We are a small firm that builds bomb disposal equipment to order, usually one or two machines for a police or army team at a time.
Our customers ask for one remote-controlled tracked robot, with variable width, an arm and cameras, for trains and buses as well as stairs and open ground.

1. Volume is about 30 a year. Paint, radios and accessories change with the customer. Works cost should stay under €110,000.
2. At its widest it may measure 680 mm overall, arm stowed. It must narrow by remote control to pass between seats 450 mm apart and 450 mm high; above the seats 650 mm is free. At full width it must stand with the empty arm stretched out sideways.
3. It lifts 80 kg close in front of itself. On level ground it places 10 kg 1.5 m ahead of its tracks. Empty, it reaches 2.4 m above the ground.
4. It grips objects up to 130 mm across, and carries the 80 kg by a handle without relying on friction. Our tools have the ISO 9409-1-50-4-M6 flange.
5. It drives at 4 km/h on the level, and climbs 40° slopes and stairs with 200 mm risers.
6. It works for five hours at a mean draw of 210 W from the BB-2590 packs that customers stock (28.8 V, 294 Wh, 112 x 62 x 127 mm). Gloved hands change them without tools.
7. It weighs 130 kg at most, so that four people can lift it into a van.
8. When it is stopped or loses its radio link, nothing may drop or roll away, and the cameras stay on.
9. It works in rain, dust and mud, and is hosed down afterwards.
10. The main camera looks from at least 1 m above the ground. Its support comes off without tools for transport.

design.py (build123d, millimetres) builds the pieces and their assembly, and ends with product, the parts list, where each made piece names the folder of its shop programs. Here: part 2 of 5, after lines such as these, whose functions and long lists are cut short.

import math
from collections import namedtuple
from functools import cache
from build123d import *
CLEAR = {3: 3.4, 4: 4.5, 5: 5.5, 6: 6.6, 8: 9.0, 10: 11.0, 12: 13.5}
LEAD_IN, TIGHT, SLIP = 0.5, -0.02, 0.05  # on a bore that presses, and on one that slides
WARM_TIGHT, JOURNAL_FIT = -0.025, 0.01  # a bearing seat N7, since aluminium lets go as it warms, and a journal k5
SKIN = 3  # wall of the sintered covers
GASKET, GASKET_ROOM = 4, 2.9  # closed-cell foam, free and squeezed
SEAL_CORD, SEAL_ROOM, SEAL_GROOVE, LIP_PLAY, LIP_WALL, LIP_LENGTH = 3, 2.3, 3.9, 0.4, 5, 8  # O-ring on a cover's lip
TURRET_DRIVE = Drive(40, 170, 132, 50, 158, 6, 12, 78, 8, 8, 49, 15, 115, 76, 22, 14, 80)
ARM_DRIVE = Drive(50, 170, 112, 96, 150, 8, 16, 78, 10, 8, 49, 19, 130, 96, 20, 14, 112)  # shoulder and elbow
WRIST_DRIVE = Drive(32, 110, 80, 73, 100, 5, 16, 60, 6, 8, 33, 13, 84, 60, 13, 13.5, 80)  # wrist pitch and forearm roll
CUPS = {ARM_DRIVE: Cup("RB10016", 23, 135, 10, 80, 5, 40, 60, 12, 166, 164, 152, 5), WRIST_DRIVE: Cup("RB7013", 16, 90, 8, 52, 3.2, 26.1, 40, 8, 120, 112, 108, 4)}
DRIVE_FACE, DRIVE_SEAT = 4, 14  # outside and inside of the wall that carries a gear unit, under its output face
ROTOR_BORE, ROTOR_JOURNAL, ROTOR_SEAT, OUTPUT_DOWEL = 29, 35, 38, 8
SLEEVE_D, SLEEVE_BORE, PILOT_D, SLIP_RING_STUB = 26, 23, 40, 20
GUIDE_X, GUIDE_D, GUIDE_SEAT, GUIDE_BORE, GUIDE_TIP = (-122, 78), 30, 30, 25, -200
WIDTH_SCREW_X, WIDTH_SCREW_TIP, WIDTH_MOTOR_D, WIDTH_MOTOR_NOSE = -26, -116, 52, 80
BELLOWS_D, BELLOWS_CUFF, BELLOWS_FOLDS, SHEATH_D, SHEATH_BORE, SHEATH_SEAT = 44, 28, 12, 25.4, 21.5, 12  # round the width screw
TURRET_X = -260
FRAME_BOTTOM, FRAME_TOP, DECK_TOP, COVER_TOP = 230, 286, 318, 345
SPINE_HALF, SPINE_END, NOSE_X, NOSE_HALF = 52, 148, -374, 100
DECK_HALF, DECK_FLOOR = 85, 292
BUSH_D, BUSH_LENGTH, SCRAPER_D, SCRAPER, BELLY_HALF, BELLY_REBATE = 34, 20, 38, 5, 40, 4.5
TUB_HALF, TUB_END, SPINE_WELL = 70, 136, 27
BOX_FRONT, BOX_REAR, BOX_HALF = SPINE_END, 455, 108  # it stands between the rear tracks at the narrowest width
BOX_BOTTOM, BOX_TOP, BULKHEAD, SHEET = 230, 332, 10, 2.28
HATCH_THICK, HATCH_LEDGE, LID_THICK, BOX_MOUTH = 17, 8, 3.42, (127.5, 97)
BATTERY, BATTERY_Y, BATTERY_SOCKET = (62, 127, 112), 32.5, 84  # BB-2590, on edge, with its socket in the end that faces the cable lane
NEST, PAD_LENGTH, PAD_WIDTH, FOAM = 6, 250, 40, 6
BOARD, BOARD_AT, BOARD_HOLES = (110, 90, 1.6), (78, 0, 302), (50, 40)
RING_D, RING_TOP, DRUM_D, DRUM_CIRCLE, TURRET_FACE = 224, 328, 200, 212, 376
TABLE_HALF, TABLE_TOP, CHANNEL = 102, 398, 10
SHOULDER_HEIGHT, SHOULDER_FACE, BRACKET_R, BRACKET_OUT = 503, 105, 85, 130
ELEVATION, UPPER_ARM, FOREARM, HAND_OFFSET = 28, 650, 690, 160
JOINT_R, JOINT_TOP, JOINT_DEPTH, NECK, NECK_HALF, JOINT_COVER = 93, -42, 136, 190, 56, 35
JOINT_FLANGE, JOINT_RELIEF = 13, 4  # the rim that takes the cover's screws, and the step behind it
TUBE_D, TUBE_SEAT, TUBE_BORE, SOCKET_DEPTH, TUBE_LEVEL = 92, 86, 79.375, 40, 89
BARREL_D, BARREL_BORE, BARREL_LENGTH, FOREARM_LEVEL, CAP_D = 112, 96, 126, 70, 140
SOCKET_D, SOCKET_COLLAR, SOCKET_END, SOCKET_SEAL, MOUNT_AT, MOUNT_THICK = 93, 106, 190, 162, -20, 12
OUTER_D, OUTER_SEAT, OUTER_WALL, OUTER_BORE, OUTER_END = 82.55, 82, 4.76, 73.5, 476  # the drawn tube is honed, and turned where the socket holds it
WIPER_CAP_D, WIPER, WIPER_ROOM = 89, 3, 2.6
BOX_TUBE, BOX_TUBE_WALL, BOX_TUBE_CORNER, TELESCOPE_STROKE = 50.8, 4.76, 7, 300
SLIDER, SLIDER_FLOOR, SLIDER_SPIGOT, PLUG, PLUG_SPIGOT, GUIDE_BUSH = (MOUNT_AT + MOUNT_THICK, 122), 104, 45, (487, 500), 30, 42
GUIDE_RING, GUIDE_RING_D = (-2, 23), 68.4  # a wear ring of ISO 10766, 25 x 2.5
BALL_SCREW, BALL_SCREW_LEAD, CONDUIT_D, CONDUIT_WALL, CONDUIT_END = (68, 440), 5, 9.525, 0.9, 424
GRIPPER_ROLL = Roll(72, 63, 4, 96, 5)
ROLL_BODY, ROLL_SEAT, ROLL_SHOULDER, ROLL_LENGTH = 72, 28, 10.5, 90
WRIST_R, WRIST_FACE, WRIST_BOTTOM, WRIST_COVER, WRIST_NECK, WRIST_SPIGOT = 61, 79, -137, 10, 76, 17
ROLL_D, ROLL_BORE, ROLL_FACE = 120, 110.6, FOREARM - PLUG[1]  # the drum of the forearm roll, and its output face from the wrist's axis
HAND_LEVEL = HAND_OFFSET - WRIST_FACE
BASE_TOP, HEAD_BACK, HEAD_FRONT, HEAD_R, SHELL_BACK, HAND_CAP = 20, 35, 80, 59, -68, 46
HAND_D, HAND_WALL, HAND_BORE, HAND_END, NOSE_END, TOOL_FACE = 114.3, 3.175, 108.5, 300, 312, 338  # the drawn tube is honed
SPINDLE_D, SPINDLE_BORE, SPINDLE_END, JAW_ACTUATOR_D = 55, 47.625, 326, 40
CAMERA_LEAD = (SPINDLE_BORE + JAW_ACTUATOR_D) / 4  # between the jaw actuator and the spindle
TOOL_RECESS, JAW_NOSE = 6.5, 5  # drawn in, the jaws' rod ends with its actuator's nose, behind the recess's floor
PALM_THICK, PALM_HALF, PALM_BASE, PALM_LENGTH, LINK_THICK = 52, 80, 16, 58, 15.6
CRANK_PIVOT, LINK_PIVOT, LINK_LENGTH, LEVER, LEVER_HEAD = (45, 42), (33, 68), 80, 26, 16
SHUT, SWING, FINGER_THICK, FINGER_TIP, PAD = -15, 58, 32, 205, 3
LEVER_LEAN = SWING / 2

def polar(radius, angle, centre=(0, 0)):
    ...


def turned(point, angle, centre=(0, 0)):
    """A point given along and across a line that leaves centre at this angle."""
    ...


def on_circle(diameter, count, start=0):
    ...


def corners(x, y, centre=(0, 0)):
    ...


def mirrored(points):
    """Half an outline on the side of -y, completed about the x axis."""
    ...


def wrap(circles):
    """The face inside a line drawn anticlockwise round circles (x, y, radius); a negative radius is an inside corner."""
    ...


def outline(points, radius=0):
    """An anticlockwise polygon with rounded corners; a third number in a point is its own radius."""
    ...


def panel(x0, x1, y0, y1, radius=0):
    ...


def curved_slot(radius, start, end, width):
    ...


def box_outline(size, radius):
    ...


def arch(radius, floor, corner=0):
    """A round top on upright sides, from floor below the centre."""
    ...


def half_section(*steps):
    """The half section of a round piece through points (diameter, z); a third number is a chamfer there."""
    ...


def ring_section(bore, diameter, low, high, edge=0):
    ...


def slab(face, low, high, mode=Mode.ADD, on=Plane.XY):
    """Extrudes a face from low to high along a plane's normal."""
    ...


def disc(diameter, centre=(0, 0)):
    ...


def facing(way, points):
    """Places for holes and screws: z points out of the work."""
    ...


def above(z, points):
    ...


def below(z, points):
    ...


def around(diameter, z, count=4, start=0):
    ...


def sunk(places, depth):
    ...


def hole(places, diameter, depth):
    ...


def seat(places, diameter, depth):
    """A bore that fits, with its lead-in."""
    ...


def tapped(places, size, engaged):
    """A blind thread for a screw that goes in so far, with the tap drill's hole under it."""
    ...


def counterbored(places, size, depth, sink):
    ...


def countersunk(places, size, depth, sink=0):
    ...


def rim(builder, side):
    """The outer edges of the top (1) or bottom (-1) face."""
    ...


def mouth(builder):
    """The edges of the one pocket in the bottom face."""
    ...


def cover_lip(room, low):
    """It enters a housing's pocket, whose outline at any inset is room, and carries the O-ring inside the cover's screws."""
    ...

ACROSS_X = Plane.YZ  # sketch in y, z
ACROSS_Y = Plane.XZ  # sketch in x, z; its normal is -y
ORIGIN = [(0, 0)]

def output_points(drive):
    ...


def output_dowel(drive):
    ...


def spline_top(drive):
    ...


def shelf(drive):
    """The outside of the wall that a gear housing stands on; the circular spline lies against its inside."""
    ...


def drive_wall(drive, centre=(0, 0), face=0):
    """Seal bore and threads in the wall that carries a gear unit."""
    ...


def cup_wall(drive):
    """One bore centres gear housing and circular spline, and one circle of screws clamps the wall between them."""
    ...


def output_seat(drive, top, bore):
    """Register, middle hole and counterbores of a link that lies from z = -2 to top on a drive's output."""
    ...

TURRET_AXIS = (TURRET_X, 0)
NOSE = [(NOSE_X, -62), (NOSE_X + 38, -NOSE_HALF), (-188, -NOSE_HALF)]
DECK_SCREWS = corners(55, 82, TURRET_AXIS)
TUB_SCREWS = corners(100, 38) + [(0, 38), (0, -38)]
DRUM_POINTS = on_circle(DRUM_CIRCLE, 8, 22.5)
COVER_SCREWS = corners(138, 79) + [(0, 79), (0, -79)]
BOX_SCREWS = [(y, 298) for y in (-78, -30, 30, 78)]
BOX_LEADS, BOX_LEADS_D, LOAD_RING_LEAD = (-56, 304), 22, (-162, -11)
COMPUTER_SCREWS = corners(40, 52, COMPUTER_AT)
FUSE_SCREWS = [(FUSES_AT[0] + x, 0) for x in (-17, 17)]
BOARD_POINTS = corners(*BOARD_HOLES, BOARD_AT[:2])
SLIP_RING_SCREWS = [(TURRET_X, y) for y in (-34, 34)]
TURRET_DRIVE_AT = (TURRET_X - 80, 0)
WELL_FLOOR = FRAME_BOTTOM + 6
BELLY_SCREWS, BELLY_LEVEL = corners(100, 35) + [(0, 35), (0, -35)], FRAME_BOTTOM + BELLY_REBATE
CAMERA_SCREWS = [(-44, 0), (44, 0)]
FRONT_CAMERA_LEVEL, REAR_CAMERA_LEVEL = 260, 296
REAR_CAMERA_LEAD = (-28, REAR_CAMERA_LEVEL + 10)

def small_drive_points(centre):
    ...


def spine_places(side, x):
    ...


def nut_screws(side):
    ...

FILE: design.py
GUIDE_PLACES = [place for side in (-1, 1) for x in GUIDE_X for place in spine_places(side, x) + spine_places(side, -x)]
SHEATH_PLACES = [place for side in (-1, 1) for place in spine_places(side, side * WIDTH_SCREW_X)]


def make_frame():
    well = [(TURRET_X - 42, -94), (TURRET_X + 42, -94), (TURRET_X + 42, -70), (TURRET_X + 66, -70), (-160, -36)]
    with BuildPart() as frame:
        slab(outline(mirrored([*NOSE, (-152, -SPINE_HALF), (SPINE_END, -SPINE_HALF, 3)]), 12), FRAME_BOTTOM, FRAME_TOP)
        slab(outline(mirrored([(NOSE_X + 10, -70), (TURRET_X - 42, -70), *well]), 11), WELL_FLOOR, FRAME_TOP, Mode.SUBTRACT)
        slab(outline(mirrored([(TURRET_X - 62, -30), (TURRET_X - 42, -52), *well]), 11) - disc(78, TURRET_AXIS), WELL_FLOOR - 2.5, WELL_FLOOR, Mode.SUBTRACT)
        slab(panel(-142, 142, -SPINE_WELL, SPINE_WELL, 11), FRAME_BOTTOM, FRAME_TOP - 5, Mode.SUBTRACT)
        slab(panel(-SPINE_END - 1, SPINE_END + 11, -BELLY_HALF, BELLY_HALF, 10), FRAME_BOTTOM, BELLY_LEVEL, Mode.SUBTRACT)
        for x in (-54, 62):
            slab(panel(x - 52, x + 52, -SPINE_WELL, SPINE_WELL, 11), FRAME_TOP - 5, FRAME_TOP, Mode.SUBTRACT)
        for side in (-1, 1):
            for (x0, y0), (x1, y1) in (((-329, 85), (-316, 85)), ((-204, 85), (-192, 84))):
                slab(wrap([(x0, side * y0, 11), (x1, side * y1, 11)]), FRAME_BOTTOM, FRAME_TOP - 24, Mode.SUBTRACT)
            seat(spine_places(side, -side * WIDTH_SCREW_X), 30, 40)
            tapped(nut_screws(side), 5, 12)
        seat(GUIDE_PLACES, SCRAPER_D, SCRAPER)
        hole(GUIDE_PLACES, BUSH_D, SPINE_HALF)
        seat(SHEATH_PLACES, SHEATH_D + SLIP, SHEATH_SEAT)
        hole(SHEATH_PLACES, SHEATH_BORE + 0.5, SPINE_HALF)
        tapped(below(BELLY_LEVEL, BELLY_SCREWS), 4, 8)
        tapped(above(FRAME_TOP, DECK_SCREWS), 8, 16)
        tapped(above(FRAME_TOP, TUB_SCREWS), 6, 10)
        hole(above(WELL_FLOOR, SLIP_RING_SCREWS + small_drive_points(TURRET_DRIVE_AT)), 3, WELL_FLOOR - FRAME_BOTTOM)
        hole(facing((-1, 0, 0), [(NOSE_X, y, FRONT_CAMERA_LEVEL) for y, _ in CAMERA_SCREWS]), 4, 10)
        hole(facing((-1, 0, 0), [(NOSE_X, 0, FRONT_CAMERA_LEVEL + 10)]), 10, 10)
    return frame.part


def make_belly_plate():
    """It shuts the width nuts in, and the guides where they cross the spine."""
    with BuildPart() as plate:
        slab(panel(0.5 - SPINE_END, SPINE_END - 0.5, 0.5 - BELLY_HALF, BELLY_HALF - 0.5, 10), 0, SHEET)
        hole(above(SHEET, BELLY_SCREWS), CLEAR[4], SHEET)
    return plate.part


def make_deck():
    wide, plate = RING_D / 2 + 2, DECK_TOP - 20
    with BuildPart() as deck:
        slab(outline(mirrored([*NOSE, (-177, -DECK_HALF), (BOX_FRONT, -DECK_HALF, 3)]), 12), FRAME_TOP, plate)
        slab(outline(mirrored([NOSE[0], (NOSE_X + 52, -wide), (-196, -wide), (-164, -DECK_HALF), (BOX_FRONT, -DECK_HALF, 3)]), 12), plate, DECK_TOP)
        chamfer(rim(deck, 1), 1.5)
        for low in (-DECK_HALF - 15, TUB_HALF + 5):
            slab(panel(-150, 128, low, low + 25, 7), FRAME_TOP, DECK_TOP - 15, Mode.SUBTRACT)
        slab(panel(4 - TUB_END, TUB_END, -TUB_HALF, TUB_HALF, 7), DECK_FLOOR, DECK_TOP, Mode.SUBTRACT)
        for x in (-62, 35):
            slab(panel(x, x + 54, 4 - TUB_HALF, TUB_HALF - 4, 7), DECK_FLOOR - 3, DECK_FLOOR, Mode.SUBTRACT)
        slab(panel(TURRET_X + 70, 9 - TUB_END, -16, 16, 7), FRAME_TOP, DECK_TOP - 7, Mode.SUBTRACT)  # cable way, under the cover's gasket
        hole(above(DECK_TOP, [LOAD_RING_LEAD]), 5.5, 7)
        hole(above(DECK_TOP, [TURRET_AXIS]), TURRET_DRIVE.case + 10, DECK_TOP - FRAME_TOP)
        counterbored(above(DECK_TOP, DECK_SCREWS), 8, DECK_TOP - FRAME_TOP, 13)
        countersunk(above(DECK_FLOOR, TUB_SCREWS), 6, DECK_FLOOR - FRAME_TOP)
        tapped(above(DECK_TOP, [(TURRET_X + x, y) for x, y in DRUM_POINTS]), 6, 13)
        tapped(above(DECK_TOP, COVER_SCREWS), 4, 9)
        hole(above(DECK_FLOOR, COMPUTER_SCREWS + FUSE_SCREWS + BOARD_POINTS), 3, DECK_FLOOR - FRAME_TOP)
        tapped(facing((1, 0, 0), [(BOX_FRONT, *p) for p in BOX_SCREWS]), 6, 12)
        hole(facing((1, 0, 0), [(BOX_FRONT, *BOX_LEADS)]), BOX_LEADS_D, 19)
    return deck.part


STOP_AT, SWITCH_AT, SPEAKER_AT, POST_AT = (112, 46), (36, 54), (-8, -6), (116, -36)
DECK_GLANDS, CAMERA_GLAND = [(40, -58), (-40, 58)], (64, -32)
RAIL_AT, RAIL_POINTS = (-70, -62), [(-30, 0), (30, 0)]
RAIL_SCREWS = [(RAIL_AT[0] + x, RAIL_AT[1]) for x, _ in RAIL_POINTS]
SPEAKER_SCREWS = [(SPEAKER_AT[0] + x, SPEAKER_AT[1]) for x in (-50, 50)]
POST_SCREWS = [(POST_AT[0], POST_AT[1] + y) for y in (-19, 19)]
COVER_FLANGE, ROOF, THIN_ROOF, POST_HEIGHT, LOCK_NUT = DECK_TOP + 7, 5, 3, 60, 6
ROOF_POCKETS = [panel(-132, -66, -54, 66, 10), panel(-62, 94, 2, 38, 10)]
THERMAL_LEVEL, THERMAL_BACK, THERMAL_STUD = 36, 42, 16


def tub_rim(outset):
    return panel(-TUB_END - outset, TUB_END + outset, -TUB_HALF - outset, TUB_HALF + outset, 10 + outset)


def make_deck_gasket():
    with BuildPart() as gasket:
        slab(tub_rim(5) - tub_rim(0.5), 0, GASKET)
    return gasket.part


def make_deck_cover():
    with BuildPart() as cover:
        slab(panel(-145, 145, -DECK_HALF + 1.5, DECK_HALF - 1.5, 8), DECK_TOP, COVER_FLANGE)
        slab(panel(-145, 145, -TUB_HALF - 3.5, TUB_HALF + 3.5, 8), COVER_FLANGE, COVER_TOP)
        chamfer(rim(cover, 1), 2)
        slab(tub_rim(0), DECK_TOP, COVER_TOP - ROOF, Mode.SUBTRACT)
        slab(tub_rim(5.5), DECK_TOP, DECK_TOP + GASKET_ROOM, Mode.SUBTRACT)
        for pocket in ROOF_POCKETS:
            slab(pocket, COVER_TOP - ROOF, COVER_TOP - THIN_ROOF, Mode.SUBTRACT)
        hole(above(COVER_FLANGE, COVER_SCREWS), CLEAR[4], COVER_FLANGE - DECK_TOP)
        hole(above(COVER_TOP, [STOP_AT, SWITCH_AT]), 22, ROOF)  # M22 x 1.5
        hole(above(COVER_TOP, DECK_GLANDS), 16, ROOF)  # M16 x 1.5
        hole(above(COVER_TOP, RAIL_SCREWS + SPEAKER_SCREWS + POST_SCREWS), 4, ROOF)
        hole(above(COVER_TOP, [CAMERA_GLAND]), 12, ROOF)  # M12 x 1.5
        hole(above(COVER_TOP, [SPEAKER_AT]), 9, ROOF)
    return cover.part


def make_camera_post():
    with BuildPart() as post:
        revolve(half_section((10.2, 0), (52, 0), (52, 6, 1), (26, 6), (26, POST_HEIGHT, 1), (12, POST_HEIGHT), (12, POST_HEIGHT - 14), (10.2, POST_HEIGHT - 14)), Axis.Z)
        hole(above(6, [(0, -19), (0, 19)]), CLEAR[4], 6)
    return post.part


def box_section(inset, bend):
    """The battery box across the robot, from its left rim round the bottom to its right rim."""
    half, floor, radius = BOX_HALF - inset, BOX_BOTTOM + inset, bend + SHEET - inset
    return [(-half, BOX_TOP, 0), (-half, floor, radius), (half, floor, radius), (half, BOX_TOP, 0)]


BULKHEAD_X = (BOX_FRONT + BULKHEAD / 2, BOX_REAR - BULKHEAD / 2)
BOX_MIDDLE, BOX_FLOOR, LID_TOP = (BOX_FRONT + BOX_REAR) / 2, BOX_BOTTOM + SHEET, BOX_TOP + LID_THICK
TRAY_BEND, TRAY_FLOOR_SCREW, TRAY_RIM_SCREW = 3, 70, 302
HATCH_SCREW_Y, LID_SCREW_Y, HATCH_TOP, RIB_PITCH, RIB_DEPTH = 70, (35, 100), LID_TOP + HATCH_THICK, 14, 1.5
HATCH_SCREWS = [(x, s * HATCH_SCREW_Y) for x in BULKHEAD_X for s in (-1, 1)]
LID_SCREWS = [(x, s * y) for x in BULKHEAD_X for s in (-1, 1) for y in LID_SCREW_Y]
SECOND_CONTACTOR_AT, CONTACTOR_AT, SWITCHBOX_AT = (204, -72), (298, -72), (392, -72)  # on the floor of the cable lane
CHOPPER_AT, RELAY_AT, TETHER_AT = (206, 301), (300, 301), (425, 305)  # on its wall: x and z
RECEIVER_AT, TETHER_HOLE = (350, -70), 20.4
BOX_UNIT_SCREWS = [(-38, 0), (38, 0)]
FLOOR_UNIT_POINTS = [(at[0] + x, at[1]) for at in (CONTACTOR_AT, SECOND_CONTACTOR_AT, SWITCHBOX_AT) for x, _ in BOX_UNIT_SCREWS]
WALL_UNIT_POINTS = [(at[0] + x, at[1]) for at in (CHOPPER_AT, RELAY_AT) for x, _ in BOX_UNIT_SCREWS]
RECEIVER_SCREWS = [(RECEIVER_AT[0] + x, RECEIVER_AT[1]) for x in (-44, 44)]
BATTERY_POINTS = [(BOX_MIDDLE + (BATTERY[0] + 1) * (k - 1.5), BATTERY_Y) for k in range(4)]
BATTERY_END, BATTERY_PLUG, PACK_ROOF = BATTERY_Y - BATTERY[1] / 2, 22, HATCH_TOP - 4


def tray_screws(x):
    return facing((0, 0, -1), [(x, s * TRAY_FLOOR_SCREW, BOX_BOTTOM) for s in (-1, 1)]) + [facing((0, s, 0), [(x, s * BOX_HALF, TRAY_RIM_SCREW)])[0] for s in (-1, 1)]


def box_wall(points):
    """Places on the outside of the left wall, from (x, z)."""
    return [Pos(x, -BOX_HALF, z) * Rot(90, 0, 0) for x, z in points]


def make_battery_tray():
    with BuildPart() as tray:
        slab(outline(box_section(0, TRAY_BEND) + box_section(SHEET, TRAY_BEND)[::-1]), BOX_FRONT, BOX_REAR, on=ACROSS_X)
        hole([p for x in BULKHEAD_X for p in tray_screws(x)], CLEAR[4], SHEET)
        hole(below(BOX_BOTTOM, FLOOR_UNIT_POINTS) + box_wall(WALL_UNIT_POINTS), CLEAR[4], SHEET)
        hole(box_wall([TETHER_AT]), TETHER_HOLE, SHEET)
    return tray.part


def bulkhead(front):
    """Flat, x across the robot and y up; z runs rearward from its front face."""
    middle, between_holes = BULKHEAD / 2, [(-22, 22), (38, 70)] if front else [(-90, -51), (-19, 37), (51, 90)]
    with BuildPart() as plate:
        slab(outline(box_section(SHEET, TRAY_BEND)), 0, BULKHEAD)
        for side in (-1, 1):
            tapped(facing((0, -1, 0), [(side * TRAY_FLOOR_SCREW, BOX_FLOOR, middle)]), 4, 8)
            tapped(facing((side, 0, 0), [(side * (BOX_HALF - SHEET), TRAY_RIM_SCREW, middle)]), 4, 8)
        tapped(facing((0, 1, 0), [(s * y, BOX_TOP, middle) for s in (-1, 1) for y in (*LID_SCREW_Y, HATCH_SCREW_Y)]), 4, 10)
        for pocket in (panel(-98, 98, BOX_BOTTOM + 16, 288, 7), *(panel(*span, 292, BOX_TOP - 16, 7) for span in between_holes)):
            slab(pocket, *((2.5, BULKHEAD) if front else (0, BULKHEAD - 2.5)), Mode.SUBTRACT)
        if front:
            counterbored(above(BULKHEAD, BOX_SCREWS), 6, BULKHEAD, 6)
            hole(above(BULKHEAD, [BOX_LEADS]), BOX_LEADS_D + 3, BULKHEAD)
        else:
            hole(above(BULKHEAD, [(y, REAR_CAMERA_LEVEL) for y, _ in CAMERA_SCREWS]), 4, BULKHEAD)
            hole(above(BULKHEAD, [REAR_CAMERA_LEAD]), 10, BULKHEAD)
    return plate.part


def make_front_bulkhead():
    return bulkhead(True)


def make_rear_bulkhead():
    return bulkhead(False)


def box_mouth(outset):
    return panel(BOX_MIDDLE - BOX_MOUTH[0] - outset, BOX_MIDDLE + BOX_MOUTH[0] + outset, -BOX_MOUTH[1] - outset, BOX_MOUTH[1] + outset, 3 + outset)


def make_battery_hatch():
    """Ribbed, with two finger recesses. The packs stand up into one of its pockets, and its foam holds them down."""
    front, rear, lane, grip = BOX_MIDDLE - BOX_MOUTH[0], BOX_MIDDLE + BOX_MOUTH[0], BATTERY_END - 2, 12 - BOX_MOUTH[1]
    with BuildPart() as hatch:
        slab(box_mouth(11), LID_TOP, LID_TOP + HATCH_LEDGE)
        slab(box_mouth(4), LID_TOP + HATCH_LEDGE, HATCH_TOP)
        chamfer(rim(hatch, 1), 1.5)
        for side in (-1, 1):
            slab(wrap([(x, side * HATCH_SCREW_Y, 7) for x in BULKHEAD_X]), LID_TOP, LID_TOP + HATCH_LEDGE)
        for k in range(-8, 9):
            slab(wrap([(BOX_MIDDLE + k * RIB_PITCH, y, 4) for y in (lane + 4, BOX_MOUTH[1] - 4)]), HATCH_TOP - RIB_DEPTH, HATCH_TOP, Mode.SUBTRACT)
        slab(panel(front, rear, lane, BOX_MOUTH[1], 7), LID_TOP, PACK_ROOF, Mode.SUBTRACT)
        slab(panel(front, rear, -BOX_MOUTH[1], lane - 4, 7), LID_TOP, LID_TOP + 6, Mode.SUBTRACT)
        slab(outline([(front, grip + 12), (front + 108, grip + 12), (front + 108, -BOX_MOUTH[1]), (rear, -BOX_MOUTH[1]), (rear, lane - 4), (front, lane - 4)], 7),
             LID_TOP + 6, PACK_ROOF, Mode.SUBTRACT)
        for x in (front + 28, front + 82):
            slab(wrap([(x + side, grip, 9) for side in (-12, 12)]), LID_TOP + 8, HATCH_TOP, Mode.SUBTRACT)
        for boss in RECEIVER_SCREWS:
            slab(disc(12, boss), LID_TOP + 6, PACK_ROOF)
        hole(above(HATCH_TOP, RECEIVER_SCREWS), 4, HATCH_THICK)
        hole(above(HATCH_TOP, [RECEIVER_AT]), 9, HATCH_THICK)
        slab(box_mouth(8.5) - box_mouth(1.5), LID_TOP, LID_TOP + GASKET_ROOM, Mode.SUBTRACT)
        hole(above(LID_TOP + HATCH_LEDGE, HATCH_SCREWS), CLEAR[4], HATCH_LEDGE)
    return hatch.part


def make_hatch_gasket():
    with BuildPart() as gasket:
        slab(box_mouth(8) - box_mouth(2), 0, GASKET)
    return gasket.part


def make_box_lid():
    with BuildPart() as lid:
        slab(panel(BOX_FRONT - 2, BOX_REAR + 2, -BOX_HALF, BOX_HALF, 2) - box_mouth(0), 0, LID_THICK)
        hole(above(LID_THICK, LID_SCREWS + HATCH_SCREWS), CLEAR[4], LID_THICK)
    return lid.part


def make_battery_nest():
    """A rubber frame on the floor, round the packs' feet."""
    around_packs = lambda outset, radius: panel(BATTERY_POINTS[0][0] - BATTERY[0] / 2 - outset, BATTERY_POINTS[-1][0] + BATTERY[0] / 2 + outset,
                                                BATTERY_END - outset, BATTERY_END + BATTERY[1] + outset, radius)
    with BuildPart() as nest:
        slab(around_packs(0.5 + NEST, 4) - around_packs(0.5, 1), 0, NEST)
    return nest.part


def make_battery_pad():
    with BuildPart() as pad:
        slab(panel(-PAD_LENGTH / 2, PAD_LENGTH / 2, -PAD_WIDTH / 2, PAD_WIDTH / 2), 0, FOAM)
    return pad.part


def make_power_board():
    with BuildPart() as board:
        slab(panel(-BOARD[0] / 2, BOARD[0] / 2, -BOARD[1] / 2, BOARD[1] / 2), 0, BOARD[2])
        hole(above(BOARD[2], corners(*BOARD_HOLES)), 3.2, BOARD[2])
    return board.part


# ---------------------------------------------------------------- turret; z = 0 is its drive's output face
TABLE_THICK = TABLE_TOP - TURRET_FACE
BRACKET_THICK, BRACKET_RISE = BRACKET_OUT - SHOULDER_FACE, SHOULDER_HEIGHT - TABLE_TOP
BRACKET_SCREWS = [(x, SHOULDER_FACE + 12) for x in (-56, -28, 28, 56)]
TABLE_COVER_SCREWS = [(-44, 44), (44, 44), (0, -58)]
BRACKET_COVER_BACK, BRACKET_COVER_SCREWS = -26, [(x, y) for x in (-15, 15) for y in (-62, 88)] + [(62, 0)]
FOOT_BOLTS = [(-58, -14), (-58, 22)]  # on the bracket, y down from the shoulder's axis
MAST_PLUG = facing((-1, 0, 0), [(-TABLE_HALF, -24, 10)])


def make_turret_drum():
    foot = RING_TOP - TURRET_FACE
    with BuildPart() as drum:
        revolve(half_section(
            (TURRET_DRIVE.case + 0.05, -DRIVE_SEAT - 6, LEAD_IN), (DRUM_D - 8, -DRIVE_SEAT - 6), (DRUM_D - 8, foot), (RING_D, foot), (RING_D, foot + 7, 1), (DRUM_D, foot + 7), (DRUM_D, -DRIVE_FACE, 2),
            (TURRET_DRIVE.output, -DRIVE_FACE), (TURRET_DRIVE.output, -DRIVE_SEAT), (TURRET_DRIVE.case + 0.05, -DRIVE_SEAT)), Axis.Z)
        drive_wall(TURRET_DRIVE)
        hole(above(foot + 7, DRUM_POINTS), CLEAR[6], 7)
    return drum.part


def make_turret_table():
    flat = 42
    with BuildPart() as table:
        slab(outline([(-TABLE_HALF, -flat), (-flat, -TABLE_HALF), (flat, -TABLE_HALF), (TABLE_HALF, -flat), (TABLE_HALF, 62), (76, BRACKET_OUT + 5),
                      (-76, BRACKET_OUT + 5), (-TABLE_HALF, 62)], 6), -2, TABLE_THICK)
        chamfer(rim(table, 1), 1.5)
        output_seat(TURRET_DRIVE, TABLE_THICK, SLEEVE_D)
        for start, end in ((-137, 35), (145, 170)):
            slab(curved_slot(83, start, end, 26), -2, TABLE_THICK - 4, Mode.SUBTRACT)
        slab(wrap([(0, 0, CHANNEL / 2), (0, BRACKET_OUT - 9, CHANNEL / 2)]), 6, TABLE_THICK, Mode.SUBTRACT)
        counterbored(below(-2, BRACKET_SCREWS), 10, TABLE_THICK + 2, 11)
        tapped(above(TABLE_THICK, TABLE_COVER_SCREWS), 4, 8)
        hole(MAST_PLUG, 12, 10)  # M12 x 1 socket
        hole(MAST_PLUG, 11, 14)
        slab(wrap([(-84, -24, 5), (-46, 0, 5)]), 5, TABLE_THICK, Mode.SUBTRACT)
        slab(wrap([(-46, 0, 5), (0, 0, 5)]), 5, TABLE_THICK, Mode.SUBTRACT)
    return table.part


def make_table_cover():
    with BuildPart() as cover:
        slab(outline([(-94, -38), (-30, -68), (30, -68), (58, -30), (58, SHOULDER_FACE - 2), (-58, SHOULDER_FACE - 2), (-58, 20), (-94, -6)], 6), 0, SHEET)
        hole(above(SHEET, TABLE_COVER_SCREWS), CLEAR[4], SHEET)
    return cover.part


def make_shoulder_bracket():
    """Round the shoulder's axis; y points down to the table."""
    with BuildPart() as bracket:
        slab(wrap([(0, 0, BRACKET_R), (68, BRACKET_RISE + 6, 3), (-68, BRACKET_RISE + 6, 3)]), -2, BRACKET_THICK)
        chamfer(rim(bracket, 1), 2)
        slab(panel(-BRACKET_R, BRACKET_R, BRACKET_RISE, BRACKET_RISE + 10), -2, BRACKET_THICK, Mode.SUBTRACT)
        output_seat(ARM_DRIVE, BRACKET_THICK, SLEEVE_D)
        slab(panel(-CHANNEL / 2, CHANNEL / 2, 0, BRACKET_RISE), 6, BRACKET_THICK, Mode.SUBTRACT)
        slab(curved_slot(71, 214, 380, 17), -2, 11, Mode.SUBTRACT)
        tapped(facing((0, 1, 0), [(x, BRACKET_RISE, y - SHOULDER_FACE) for x, y in BRACKET_SCREWS]), 10, 22)
        tapped(above(BRACKET_THICK, FOOT_BOLTS), 8, 16)
        tapped(above(BRACKET_THICK, BRACKET_COVER_SCREWS), 4, 8)
    return bracket.part


def make_bracket_cover():
    with BuildPart() as cover:
        slab(outline([(BRACKET_COVER_BACK, -72), (34, -68), (72, -24), (72, 24), (50, BRACKET_RISE), (BRACKET_COVER_BACK, BRACKET_RISE)], 4), 0, SHEET)
        hole(above(SHEET, BRACKET_COVER_SCREWS), CLEAR[4], SHEET)
    return cover.part


# ---------------------------------------------------------------- upper arm; x towards its tube, z = 0 on the drive's output face
JOINT_COVER_SCREWS = [polar(JOINT_R - 4, a) for a in (90, 150, 210, 270)] + [(NECK - 24, y) for y in (-49, 49)]
JOINT_DRIVE_AT, FOREARM_FUSE_AT, JOINT_STEP, BAY_FLOOR = (116, 0), (116, -36), 85, JOINT_TOP - 6
TUBE_PINS = (12, 28)  # screws through the neck, from its end
TUBE_SCREWS = [facing((0, s, 0), [(NECK - x, s * (NECK_HALF - JOINT_RELIEF), -TUBE_LEVEL)])[0] for s in (-1, 1) for x in TUBE_PINS]
TUBE_LENGTH = UPPER_ARM - 2 * (NECK - SOCKET_DEPTH)


def joint_outline(inset=0):
    end, corner = NECK - 8, 16
    return wrap([(0, 0, JOINT_R - inset), (end - corner, corner - NECK_HALF, corner - inset), (end - corner, NECK_HALF - corner, corner - inset)])


def joint_room(inset=0):
    return wrap([(0, 0, ARM_DRIVE.case / 2 + 0.3 - inset), (NECK - 62, -40, 14 - inset), (NECK - 62, 40, 14 - inset)])


def joint_form(inset):
    return wrap([(0, 0, JOINT_R - inset), (NECK - 34, -NECK_HALF - 30, -30 - inset), (NECK - 4, 4 + inset - NECK_HALF, 4), (NECK - 4, NECK_HALF - inset - 4, 4),
                 (NECK - 34, NECK_HALF + 30, -30 - inset)])


def joint_shoulder():
    """What stands beside the gear housing."""
    with BuildSketch() as step:
        add(joint_form(JOINT_RELIEF))
        add(panel(JOINT_STEP, NECK + 1, -JOINT_R, JOINT_R), mode=Mode.INTERSECT)
        fillet(step.vertices().group_by(Axis.X)[0], 4)
    return step.sketch


def make_joint_housing():
    with BuildPart() as housing:
        slab(joint_form(0), -JOINT_DEPTH, JOINT_FLANGE - JOINT_DEPTH)
        slab(joint_form(JOINT_RELIEF), JOINT_FLANGE - JOINT_DEPTH, shelf(ARM_DRIVE))
        slab(joint_shoulder(), shelf(ARM_DRIVE), JOINT_TOP)
        chamfer(rim(housing, 1), 3)
        slab(joint_room(), -JOINT_DEPTH, spline_top(ARM_DRIVE), Mode.SUBTRACT)
        chamfer(mouth(housing), LEAD_IN)
        slab(wrap(mirrored([(JOINT_STEP + 15, -50, 10), (NECK - 62, -40, 14)])), spline_top(ARM_DRIVE), BAY_FLOOR, Mode.SUBTRACT)
        cup_wall(ARM_DRIVE)
        end = facing((1, 0, 0), [(NECK, 0, -TUBE_LEVEL)])
        seat(end, TUBE_SEAT, SOCKET_DEPTH)
        hole(end, 60, 49)
        hole(TUBE_SCREWS, 6, 12)
        tapped(below(-JOINT_DEPTH, JOINT_COVER_SCREWS), 4, 8)
        hole(below(BAY_FLOOR, small_drive_points(JOINT_DRIVE_AT)), 3, JOINT_TOP - BAY_FLOOR)
    return housing.part


def domed(form, levels):
    """A cover lofted through an outline that draws in: levels are (z, inset)."""
    return Solid.make_loft([Pos(0, 0, z) * form(inset).outer_wire() for z, inset in levels])


def make_joint_cover():
    rim_z, crown = -JOINT_DEPTH, -JOINT_DEPTH - JOINT_COVER
    outside = domed(joint_outline, [(rim_z, 0), (crown + 17, 1.5), (crown + 6, 5), (crown, 12)])
    with BuildPart() as cover:
        add(outside)
        add(domed(joint_outline, [(rim_z + 1, SKIN), (crown + 18, 4.5), (crown + 8.5, 7.5), (crown + SKIN, 13.5)]), mode=Mode.SUBTRACT)
        slab(joint_outline(2) - joint_room(LIP_WALL), rim_z - SKIN, rim_z)
        cover_lip(joint_room, rim_z)
        for point in JOINT_COVER_SCREWS:
            slab(disc(13, point) & joint_outline(2), crown + 15, rim_z)
            slab(disc(13, point) & joint_outline(5.5), crown + 6, crown + 15)
        slab(wrap([(0, 0, JOINT_R - 26), (NECK - 48, -18, 12), (NECK - 48, 18, 12)]), crown, crown + 1, Mode.SUBTRACT)  # sunk panel
        hole(below(crown, JOINT_COVER_SCREWS), 8.2, JOINT_COVER - 4)
        hole(above(rim_z, JOINT_COVER_SCREWS), CLEAR[4], 4)
    return cover.part


def make_upper_arm_tube():
    with BuildPart() as tube:
        far = TUBE_LENGTH - SOCKET_DEPTH
        revolve(half_section(
            (TUBE_BORE, 0), (TUBE_SEAT - 0.08, 0, LEAD_IN), (TUBE_SEAT - 0.08, SOCKET_DEPTH + 0.2), (TUBE_D, SOCKET_DEPTH + 0.2, LEAD_IN), (TUBE_D, far - 0.2, LEAD_IN),
            (TUBE_SEAT - 0.08, far - 0.2), (TUBE_SEAT - 0.08, TUBE_LENGTH, LEAD_IN), (TUBE_BORE, TUBE_LENGTH)), Axis.Z)
        for x in TUBE_PINS:
            hole(around(TUBE_SEAT, SOCKET_DEPTH - x, 2, 90) + around(TUBE_SEAT, far + x, 2, 90), 6.2, 6)
    return tube.part


# ---------------------------------------------------------------- forearm; its tubes lie along z, from the elbow's axis
BARREL_FLOOR = 14
CAP_SCREWS = on_circle((BARREL_D + BARREL_BORE) / 2, 4, 45)
BREATHER = around(BARREL_D, 30, 1, 180)
SOCKET_SCREWS = around(SOCKET_COLLAR, SOCKET_END - 11, 6, 30)
MOUNT_SCREWS, MOUNT_SINK = around(OUTER_SEAT, MOUNT_AT + 7.5, 6, 30), 0.3
BUSH_SCREWS = around(WIPER_CAP_D, OUTER_END - 10) + around(WIPER_CAP_D, OUTER_END - 30)

STOP_SCREWS = around(OUTER_D, SLIDER[1] + TELESCOPE_STROKE + 3)
SLIDER_SCREWS = around(BOX_TUBE, SLIDER[1] + 12) + around(BOX_TUBE, SLIDER[1] + 34)
PLUG_SCREWS = around(BOX_TUBE, PLUG[0] - 20)
TELESCOPE_MOTOR_SCREWS, TELESCOPE_MOTOR_LEAD = on_circle(31, 4, 45), (15.5, 0)
NUT_BOLTS, NUT_ANGLE = 19, 135
TELESCOPE_NUT_SCREWS = on_circle(2 * NUT_BOLTS, 2, NUT_ANGLE)
MOUNT_BUSH_AT, TELESCOPE_CABLE = (-27, 0), (14.5, 14.5)
GRIPPER_ROLL_BOLTS, PLUG_GRIP = on_circle(86, 6, 30), 6.5


def roll_points(roll):
    return on_circle(roll.circle, 8, 22.5)


def make_elbow_barrel():
    with BuildPart() as barrel:
        revolve(half_section(
            (25, -2.5), (PILOT_D - 0.04, -2.5, LEAD_IN), (PILOT_D - 0.04, 0), (BARREL_D, 0, LEAD_IN), (BARREL_D, BARREL_LENGTH, LEAD_IN),
            (BARREL_BORE, BARREL_LENGTH, LEAD_IN), (BARREL_BORE, BARREL_FLOOR), (25, BARREL_FLOOR)), Axis.Z)
        hole(below(0, output_points(ARM_DRIVE)), CLEAR[ARM_DRIVE.out_screw], BARREL_FLOOR)
        hole(below(0, output_dowel(ARM_DRIVE)), OUTPUT_DOWEL + 0.1, 11)
        hole(around(BARREL_D, FOREARM_LEVEL, 1), OUTER_SEAT + 2, 36)
        hole(BREATHER, 12, 9)  # M12 x 1.5
        tapped(above(BARREL_LENGTH, CAP_SCREWS), 4, 9)
    return barrel.part


def barrel_room(inset):
    return disc(BARREL_BORE - 2 * inset)


def make_elbow_cap():
    low, top = BARREL_LENGTH, BARREL_LENGTH + 27
    with BuildPart() as cap:
        revolve(half_section((BARREL_D + 0.6, low - 5), (CAP_D, low - 5, 2), (CAP_D, top - 8), (CAP_D - 12, top), (70, top), (66, top - 2), (0, top - 2),
                             (0, top - 5), (BARREL_BORE - 2 * LIP_WALL, top - 5), (BARREL_BORE - 2 * LIP_WALL, low), (BARREL_D + 0.6, low)), Axis.Z)
        slab(disc(CAP_D - 22) - [disc(16, at) for at in CAP_SCREWS], low + SKIN, top - 5, Mode.SUBTRACT)
        cover_lip(barrel_room, low - LIP_LENGTH)
        hole(above(top, on_circle(CAP_D + 14, 8, 22.5)), 26, 32)
        counterbored(above(top, CAP_SCREWS), 4, top - low, 16)
    return cap.part


def socket_section(stock=0):
    """Its bore is relieved at the weld, and keeps some stock until the socket is welded."""
    bore = OUTER_SEAT + 0.1 - 2 * stock
    return half_section((OUTER_SEAT + 2, 27), (SOCKET_D, 27), (SOCKET_D, SOCKET_END - 22), (SOCKET_COLLAR, SOCKET_END - 22, 1), (SOCKET_COLLAR, SOCKET_END, 1),
                        (bore, SOCKET_END, 1 + stock), (bore, BARREL_D / 2 + 2), (OUTER_SEAT + 2, BARREL_D / 2 + 2))


def make_forearm_socket():
    """Bored after welding, parallel to the barrel's face. The whole telescope pulls out of it, and lays the elbow's screws open."""
    with BuildPart() as socket:
        revolve(socket_section(), Axis.Z)
        hole(above(SOCKET_SEAL + SEAL_GROOVE / 2, ORIGIN), OUTER_SEAT + 2 * SEAL_ROOM, SEAL_GROOVE)
        slab(disc(BARREL_D), -SOCKET_D, SOCKET_D, Mode.SUBTRACT, ACROSS_X)
        countersunk(SOCKET_SCREWS, 6, 14)
    return socket.part


def outer_tube_section(bore=OUTER_BORE):
    """A cone of 20 degrees leads its seat through the socket's O-ring."""
    lead, seat_end = 2.5, SOCKET_END + 1
    return half_section((bore, MOUNT_AT), (OUTER_SEAT - 2 * lead * math.tan(math.radians(20)), MOUNT_AT), (OUTER_SEAT, MOUNT_AT + lead), (OUTER_SEAT, seat_end),
                        (OUTER_D, seat_end + 1), (OUTER_D, OUTER_END), (bore, OUTER_END))


def make_outer_tube():
    with BuildPart() as tube:
        revolve(outer_tube_section(), Axis.Z)
        hole(sunk(SOCKET_SCREWS, 10) + sunk(STOP_SCREWS, -1) + sunk(BUSH_SCREWS, 2), 6, 9)
        countersunk(MOUNT_SCREWS, 4, 7, MOUNT_SINK)
    return tube.part


def make_telescope_mount():
    top = MOUNT_AT + MOUNT_THICK
    with BuildPart() as mount:
        revolve(ring_section(14, OUTER_BORE - 0.1, MOUNT_AT, top, LEAD_IN), Axis.Z)
        countersunk(below(MOUNT_AT, TELESCOPE_MOTOR_SCREWS), 4, MOUNT_THICK)
        hole(above(top, [MOUNT_BUSH_AT]), 14.5, MOUNT_THICK)
        hole(above(top, [TELESCOPE_MOTOR_LEAD]), 7, MOUNT_THICK)
        tapped(sunk(MOUNT_SCREWS, (OUTER_SEAT - OUTER_BORE) / 2), 4, 8)
    return mount.part


def make_inner_tube():
    with BuildPart() as tube:
        slab(box_outline(BOX_TUBE, BOX_TUBE_CORNER), SLIDER[1], PLUG[0])
        slab(box_outline(BOX_TUBE - 2 * BOX_TUBE_WALL, BOX_TUBE_CORNER - BOX_TUBE_WALL), SLIDER[1], PLUG[0], Mode.SUBTRACT)
        countersunk(SLIDER_SCREWS + PLUG_SCREWS, 5, BOX_TUBE_WALL)
    return tube.part


def bush_section():
    return ring_section(0, OUTER_BORE - 0.1, OUTER_END - GUIDE_BUSH, OUTER_END, LEAD_IN)


def make_telescope_bush():
    """The tips of eight screws pin it, and take the roll's torque into the outer tube."""
    with BuildPart() as bush:
        revolve(bush_section(), Axis.Z)
        slab(box_outline(BOX_TUBE + 0.35, 6.5), OUTER_END - GUIDE_BUSH, OUTER_END, Mode.SUBTRACT)  # room for the drawn tube's scatter
        hole(sunk(BUSH_SCREWS, 7), 6.1, 9.5)
    return bush.part


def wiper_cap_section():
    low, floor = OUTER_END - 38, OUTER_END + WIPER_ROOM
    return half_section((0, floor), (OUTER_D + 0.15, floor), (OUTER_D + 0.15, low, LEAD_IN), (WIPER_CAP_D, low, LEAD_IN), (WIPER_CAP_D, floor + 3, 1.5), (0, floor + 3))


def make_wiper_cap():
    with BuildPart() as cap:
        revolve(wiper_cap_section(), Axis.Z)
        slab(box_outline(BOX_TUBE + 2.2, BOX_TUBE_CORNER), OUTER_END, PLUG[0], Mode.SUBTRACT)
        hole(BUSH_SCREWS, CLEAR[6], 5)
    return cap.part


def make_telescope_wiper():
    with BuildPart() as wiper:
        slab(disc(OUTER_D - 0.55) - box_outline(BOX_TUBE - 0.6, BOX_TUBE_CORNER - 0.3), 0, WIPER)
    return wiper.part


SPIGOT = BOX_TUBE - 2 * BOX_TUBE_WALL - 0.2


def slider_section():
    (low, high), land, end = SLIDER, OUTER_BORE - 1, SLIDER[1] + SLIDER_SPIGOT
    return half_section((61, low, 2), (land, low, LEAD_IN), (land, GUIDE_RING[1] + 5, 1), (68, GUIDE_RING[1] + 5), (68, high, LEAD_IN), (58, high), (58, end), (18, end),
                        (18, SLIDER_FLOOR + 32), (28, SLIDER_FLOOR + 32), (28, SLIDER_FLOOR, LEAD_IN), (61, SLIDER_FLOOR))


def make_telescope_slider():
    """Its skirt reaches back over the motor and the spiral cable, and carries the guide ring far behind the bush."""
    end = SLIDER[1] + SLIDER_SPIGOT
    with BuildPart() as slider:
        revolve(slider_section(), Axis.Z)
        revolve(ring_section(GUIDE_RING_D, OUTER_BORE, GUIDE_RING[0] - 0.1, GUIDE_RING[1] + 0.1), Axis.Z, mode=Mode.SUBTRACT)
        slab(disc(OUTER_BORE) - box_outline(SPIGOT, 3), SLIDER[1], end, Mode.SUBTRACT)
        hole(above(end, [TELESCOPE_CABLE]), 9.6, end - SLIDER_FLOOR)
        tapped(below(SLIDER_FLOOR, TELESCOPE_NUT_SCREWS), 5, 10)
        hole(sunk(SLIDER_SCREWS, BOX_TUBE_WALL), 5, 13)
    return slider.part


def make_cable_conduit():
    """Keeps the cable off the ball screw."""
    with BuildPart() as conduit:
        revolve(ring_section(CONDUIT_D - 2 * CONDUIT_WALL, CONDUIT_D, SLIDER_FLOOR + 4, CONDUIT_END), Axis.Z)
    return conduit.part


def make_telescope_plug():
    with BuildPart() as plug:
        slab(disc(WRIST_DRIVE.output + 2), *PLUG)
        slab(disc(PILOT_D - 0.04), PLUG[1], PLUG[1] + 2.5)
        chamfer(rim(plug, 1), LEAD_IN)
        slab(box_outline(SPIGOT, 3), PLUG[0] - PLUG_SPIGOT, PLUG[0])
        hole(above(PLUG[1] + 2.5, ORIGIN), 22, 50)
        counterbored(below(PLUG[0], output_points(WRIST_DRIVE)), 6, PLUG[1] - PLUG[0], PLUG[1] - PLUG[0] - PLUG_GRIP)
        hole(above(PLUG[1], output_dowel(WRIST_DRIVE)), OUTPUT_DOWEL + 0.1, PLUG[1] - PLUG[0])
        hole(sunk(PLUG_SCREWS, BOX_TUBE_WALL), 5, 12)
    return plug.part


# ---------------------------------------------------------------- wrist; x towards the elbow, z = 0 on its drive's output face
WRIST_COVER_SCREWS = [polar(WRIST_R - 3, a) for a in (90, 150, 210, 270)] + [(x, side * y) for x, y in ((50, WRIST_R - 3), (WRIST_NECK - 3, 30)) for side in (-1, 1)]
WRIST_ROLL = Pos(ROLL_FACE, 0, -WRIST_FACE) * Rot(0, 90, 0)
ROLL_SCREWS = around(ROLL_D, WRIST_NECK + 9 - ROLL_FACE, 12, 15)
WRIST_DRIVE_AT, HAND_FUSE_AT, WRIST_LEADS = (46, 0), (0, -22), 22.5
WRIST_RAIL = Pos(WRIST_NECK / 2, -WRIST_R, -WRIST_FACE - 16) * Rot(90, 0, 0)


def wrist_outline(inset=0, end=WRIST_NECK - 0.5, corner=7):
    return wrap([(0, 0, WRIST_R - inset), (end - corner, corner - WRIST_R, corner - inset), (end - corner, WRIST_R - corner, corner - inset)])


def wrist_room(inset=0):
    half, corner = WRIST_DRIVE.case / 2 + 0.3, 12
    return wrap([(0, 0, half - inset), *((WRIST_NECK - 6 - corner, side * (half - corner), corner - inset) for side in (-1, 1))])


def make_wrist_housing():
    """The pitch's gear stands on its top, and the roll's drum slips over its spigot."""
    top, neck = shelf(WRIST_DRIVE), lambda diameter: disc(diameter, (0, -WRIST_FACE))
    with BuildPart() as housing:
        slab(wrist_outline(end=WRIST_NECK, corner=0), WRIST_BOTTOM, top)
        slab(wrap([(WRIST_R, top, 0), (56, top + 7, -7), (0, -WRIST_FACE, ROLL_D / 2), (-56, top + 7, -7), (-WRIST_R, top, 0), (0, -WRIST_FACE, 0)]), WRIST_R + 1, WRIST_NECK, on=ACROSS_X)
        slab(neck(ROLL_BORE - 0.1), WRIST_NECK, WRIST_NECK + WRIST_SPIGOT, on=ACROSS_X)
        chamfer(housing.faces().sort_by(Axis.X)[-1].edges(), LEAD_IN)
        slab(wrist_room(), WRIST_BOTTOM, spline_top(WRIST_DRIVE), Mode.SUBTRACT)
        chamfer(mouth(housing), LEAD_IN)
        slab(neck(ROLL_BORE - 11.6), WRIST_R + 5, WRIST_NECK + WRIST_SPIGOT, Mode.SUBTRACT, ACROSS_X)
        cup_wall(WRIST_DRIVE)
        hole([WRIST_ROLL * p for p in sunk(ROLL_SCREWS, 4)], 5, 8)
        tapped(below(WRIST_BOTTOM, WRIST_COVER_SCREWS), 3, 7)
        hole([WRIST_RAIL * p for p in above(0, RAIL_POINTS)], 4, 14)
    return housing.part


def make_roll_housing():
    """The drum round the forearm roll's motor; z = 0 is the roll's output face."""
    top, inside, end, bore = shelf(WRIST_DRIVE), spline_top(WRIST_DRIVE), WRIST_NECK - ROLL_FACE, CUPS[WRIST_DRIVE].pilot
    with BuildPart() as drum:
        revolve(half_section((ROLL_BORE, end, LEAD_IN), (ROLL_D, end, LEAD_IN), (ROLL_D, top, 3), (bore, top), (bore, inside), (ROLL_BORE, inside)), Axis.Z)
        cup_wall(WRIST_DRIVE)
        countersunk(ROLL_SCREWS, 5, 6)
    return drum.part


def make_wrist_cover():
    crown = WRIST_BOTTOM - WRIST_COVER
    with BuildPart() as cover:
        add(domed(wrist_outline, [(WRIST_BOTTOM, 0), (crown + 4, 1), (crown, 5)]))
        slab(wrist_room(LIP_WALL), crown + SKIN, WRIST_BOTTOM, Mode.SUBTRACT)
        cover_lip(wrist_room, WRIST_BOTTOM)
        for point in small_drive_points(WRIST_DRIVE_AT):
            slab(disc(12, point), crown + SKIN, WRIST_BOTTOM)
        hole(above(WRIST_BOTTOM, small_drive_points(WRIST_DRIVE_AT)), 4, 7)  # heat-set inserts
        counterbored(below(crown, WRIST_COVER_SCREWS), 3, WRIST_COVER, 5)
    return cover.part


# ---------------------------------------------------------------- hand
HAND_AXIS = Pos(0, 0, HAND_LEVEL) * Rot(0, 90, 0) * Rot(0, 0, 90)  # z along the hand, y up
HEAD_BOLTS = corners(12, 36, ((HEAD_BACK + HEAD_FRONT) / 2, 0))
HAND_DRIVE_AT, SHELL_PLAY = (-37, 0), 0.05
SHELL_SCREWS = [facing((s, 0, 0), [(s * HEAD_R, y, z)])[0] for s in (-1, 1) for y in (-44, -4) for z in (HEAD_BACK + 9, HEAD_FRONT - 10)]
SHELL_RIBS = range(-4, 40, 7)
HAND_CAP_SCREWS = [(-52, -36), (52, -36), polar(52, 40), polar(52, 140)]
HAND_TUBE_SCREWS = around(HAND_D, HEAD_FRONT + 9, 4, 45) + around(HAND_D, HAND_END - 9, 4, 45)
FLANGE_SCREWS = around(69, SPINDLE_END - 6, 4, 45)
TOOL_POINTS = on_circle(50, 4, 45)  # ISO 9409-1-50-4-M6
HAND_CAMERA_PLUG = around(68, (SPINDLE_END + TOOL_FACE) / 2, 1, 90)  # on a flat in the tool flange's rim
HAND_ROLL_FACE = HEAD_FRONT + ROLL_SEAT
HAND_FLOOR = HAND_LEVEL - BASE_TOP


def make_hand_base():
    with BuildPart() as base:
        slab(wrap([(0, 0, WRIST_R), (HEAD_FRONT - 4, 4 - WRIST_R, 4), (HEAD_FRONT - 4, WRIST_R - 4, 4)]), -2, BASE_TOP)
        chamfer(rim(base, -1), 1.5)
        output_seat(WRIST_DRIVE, BASE_TOP, SLEEVE_D)
        for pocket in (panel(43, HEAD_FRONT - 5, -25, 25, 6), curved_slot(48, 62, 130, 12), curved_slot(48, 230, 298, 12)):
            slab(pocket, 4, BASE_TOP, Mode.SUBTRACT)
        counterbored(below(-2, HEAD_BOLTS), 8, BASE_TOP + 2, 9)
        tapped(above(BASE_TOP, small_drive_points(HAND_DRIVE_AT)), 3, 5)
    return base.part


def make_hand_bulkhead():
    with BuildPart() as head:
        slab(arch(HEAD_R, HAND_FLOOR), HEAD_BACK, HEAD_FRONT)
        slab(disc(HAND_BORE - 0.1), HEAD_FRONT, HEAD_FRONT + 17)
        chamfer(rim(head, 1), LEAD_IN)
        hole(above(HEAD_FRONT + 17, ORIGIN), GRIPPER_ROLL.flange + 1, 17)
        seat(above(HEAD_FRONT, ORIGIN), ROLL_BODY + 0.05, HEAD_FRONT - HEAD_BACK)
        hole(below(HEAD_BACK, ORIGIN), 94, 28)
        tapped(above(HEAD_FRONT, GRIPPER_ROLL_BOLTS), 4, 9)
        tapped(facing((0, -1, 0), [(y, -HAND_FLOOR, x) for x, y in HEAD_BOLTS]), 8, 17)
        tapped(SHELL_SCREWS, 4, 7)
        hole(sunk(HAND_TUBE_SCREWS[:4], 2.5), 4, 7)
    return head.part


def make_hand_shell():
    """Open at the front, where it springs over the bulkhead; its floor lies on the rim of the base."""
    inside = HEAD_R + SHELL_PLAY
    with BuildPart() as shell:
        slab(arch(inside + SKIN, HAND_FLOOR), SHELL_BACK, HEAD_FRONT)
        slab(arch(inside, HAND_FLOOR - SKIN), SHELL_BACK + 10, HEAD_FRONT, Mode.SUBTRACT)
        slab(wrap([(0, 0, inside), (0, HEAD_FRONT, inside)]), HAND_FLOOR - SKIN, HAND_FLOOR, Mode.SUBTRACT, ACROSS_Y)
        slab(arch(44, 40, 8), SHELL_BACK, SHELL_BACK + 10, Mode.SUBTRACT)
        for z in SHELL_RIBS:
            for start in (32, 126):
                slab(disc(2 * (inside + SKIN + 1.5)) & outline([(0, 0), polar(80, start), polar(80, start + 24)]) - disc(2 * inside + SKIN), z, z + 3)
        hole(sunk(SHELL_SCREWS, -SKIN - SHELL_PLAY), CLEAR[4], SKIN + SHELL_PLAY)
        hole(below(SHELL_BACK, HAND_CAP_SCREWS), 5, 10)  # heat-set inserts
    return shell.part


def make_hand_cap():
    form = lambda inset: arch(HEAD_R + SKIN - inset, 52 - inset, 20 - inset)
    crown = SHELL_BACK - HAND_CAP
    with BuildPart() as cap:
        add(domed(form, [(SHELL_BACK, 1.5), (crown + 22, 2.5), (crown + 6, 6), (crown, 12)]))
        slab(form(0), SHELL_BACK - 10, SHELL_BACK)
        add(domed(form, [(SHELL_BACK + 1, 4.5), (crown + 23, 5.5), (crown + 8.5, 8.5), (crown + SKIN, 13.5)]), mode=Mode.SUBTRACT)
        for point in HAND_CAP_SCREWS:
            slab(disc(15, point) & form(3.5), crown + 20, SHELL_BACK)
            slab(disc(13, point) & form(6.5), crown + 5, crown + 20)
        hole(below(crown, HAND_CAP_SCREWS), 8.2, HAND_CAP - 4)
        hole(above(SHELL_BACK, HAND_CAP_SCREWS), CLEAR[4], 4)
    return cap.part


def make_hand_tube():
    with BuildPart() as tube:
        revolve(ring_section(HAND_BORE, HAND_D, HEAD_FRONT, HAND_END), Axis.Z)
        countersunk(HAND_TUBE_SCREWS, 4, 5)
    return tube.part


def make_hand_nose():
    with BuildPart() as nose:
        revolve(half_section(
            (96, HAND_END - 17), (HAND_BORE - 0.1, HAND_END - 17, LEAD_IN), (HAND_BORE - 0.1, HAND_END), (HAND_D + 2, HAND_END, LEAD_IN), (HAND_D + 2, NOSE_END, 4),
            (66, NOSE_END), (66, NOSE_END - 3), (72 + WARM_TIGHT, NOSE_END - 3), (72 + WARM_TIGHT, HAND_END, LEAD_IN), (96, HAND_END)), Axis.Z)  # 6811
        hole(sunk(HAND_TUBE_SCREWS[4:], 2.5), 4, 7.5)
    return nose.part


def make_gripper_spindle():
    low, journal = HAND_ROLL_FACE, SPINDLE_D + JOURNAL_FIT
    with BuildPart() as spindle:
        revolve(half_section((SPINDLE_BORE, low), (GRIPPER_ROLL.output, low, LEAD_IN), (GRIPPER_ROLL.output, low + 8, LEAD_IN), (journal, low + 8),
                             (journal, SPINDLE_END, LEAD_IN), (SPINDLE_BORE, SPINDLE_END)), Axis.Z)
        hole(below(low, roll_points(GRIPPER_ROLL)), CLEAR[4], 8)
        hole(sunk(FLANGE_SCREWS, 6), 6.1, 6)
    return spindle.part


def make_tool_flange():  # ISO 9409-1-50-4-M6
    """The jaw actuator's nose screws into its middle, M20 x 1.5; four set screws pin it to the spindle."""
    with BuildPart() as flange:
        revolve(half_section((SPINDLE_D + 0.05, NOSE_END + 1, LEAD_IN), (70, NOSE_END + 1, LEAD_IN), (70, TOOL_FACE, 1), (31.5, TOOL_FACE, LEAD_IN), (31.5, TOOL_FACE - TOOL_RECESS),
                             (20, TOOL_FACE - TOOL_RECESS), (20, SPINDLE_END), (SPINDLE_D + 0.05, SPINDLE_END)), Axis.Z)
        hole(above(TOOL_FACE, TOOL_POINTS), 6, TOOL_FACE - SPINDLE_END)
        hole(above(TOOL_FACE, [(25, 0)]), 6 + SLIP, 6.5)
        hole(below(SPINDLE_END, [(0, CAMERA_LEAD)]), 4.5, 5)  # camera lead
        slab(panel(-9, 9, 34, 36), SPINDLE_END, TOOL_FACE, Mode.SUBTRACT)
        hole(HAND_CAMERA_PLUG, 8, 9)  # M8 x 0.5 socket
        hole(HAND_CAMERA_PLUG, 7, 14)
        hole(sunk(FLANGE_SCREWS, -1), 6, 10)
    return flange.part


# ---------------------------------------------------------------- gripper, drawn shut
KNUCKLE = polar(LINK_LENGTH, SHUT, CRANK_PIVOT)
HEEL_PIN = polar(LINK_LENGTH, SHUT, LINK_PIVOT)
LEVER_TIP = polar(LEVER, -90 - LEVER_LEAN, CRANK_PIVOT)
JAW_STROKE = 2 * LEVER * math.sin(math.radians(LEVER_LEAN))
PALM_PINS = [(x, s * y) for s in (1, -1) for x, y in (CRANK_PIVOT, LINK_PIVOT)]
PALM_SCREWS = facing((1, 0, 0), [(20, *p) for p in TOOL_POINTS])
CROSSHEAD_HALF = LEVER_HEAD / 2 + 6.05
HAND_CAMERA_SCREWS = [(12, -33), (12, 33)]


def make_palm():
    half = PALM_THICK / 2
    with BuildPart() as palm:
        slab(outline(mirrored([(0, -42, 3), (24, -PALM_HALF), (44, -PALM_HALF), (PALM_LENGTH, -46)]), 10), -half, half)
        chamfer([*rim(palm, 1), *rim(palm, -1)], 2)
        slab(disc(31.45), -2.5, 0, on=ACROSS_X)
        slab(panel(PALM_BASE, PALM_LENGTH, -PALM_HALF, PALM_HALF), -8, 8, Mode.SUBTRACT)
        hole(facing((1, 0, 0), [(PALM_BASE, 0, 0)]), 13, PALM_BASE + 2.5)
        counterbored(sunk(PALM_SCREWS, 20 - PALM_LENGTH), 6, PALM_LENGTH, PALM_LENGTH - 20)
        hole(facing((-1, 0, 0), [(0, 25, 0)]), 6 + TIGHT, 6.5)
        hole(above(half, PALM_PINS), 8 + TIGHT, PALM_THICK)
        tapped(above(half, HAND_CAMERA_SCREWS), 4, 8)
    return palm.part


def make_crosshead():
    groove, half = LEVER_HEAD / 2 + 0.05, LINK_THICK / 2
    with BuildPart() as crosshead:
        slab(outline(mirrored([(-groove - 6, -21, 1), (-groove, -21, 1), (-groove, -7, 3.5), (groove, -7, 3.5), (groove, -21, 1), (groove + 6, -21, 1)])), -half, half)
        hole(facing((1, 0, 0), [(groove + 6, 0, 0)]), CLEAR[8], 2 * groove + 12)
    return crosshead.part


def make_rod_extension():
    """Clamped between the jaw actuator's rod and the crosshead; it leaves with the gripper, on the crosshead's screw."""
    with BuildPart() as extension:
        revolve(ring_section(8.4, 12, SPINDLE_END + JAW_NOSE, TOOL_FACE + LEVER_TIP[0] - CROSSHEAD_HALF, 0.2), Axis.Z)
    return extension.part


def make_jaw_crank():
    """Along x from its pivot to the finger; the lever's round head rides in the crosshead."""
    lever, half = -90 - LEVER_LEAN - SHUT, LINK_THICK / 2
    neck = lambda side: (*turned((LEVER - 9.2, side * 7.8), lever), -3.5)
    with BuildPart() as crank:
        slab(wrap([(0, 0, 10), neck(-1), (*polar(LEVER, lever), LEVER_HEAD / 2), neck(1), (22, -16, -8), (LINK_LENGTH, 0, 9)]), -half, half)
        hole(above(half, [(0, 0), (LINK_LENGTH, 0)]), 8.1, LINK_THICK)
    return crank.part


def make_jaw_link():
    with BuildPart() as link:
        slab(wrap([(0, 0, 9), (LINK_LENGTH, 0, 9)]), -LINK_THICK / 2, LINK_THICK / 2)
        hole(above(LINK_THICK / 2, [(0, 0), (LINK_LENGTH, 0)]), 8.1, LINK_THICK)
    return link.part


FINGER_ROOT = KNUCKLE[0] + 18
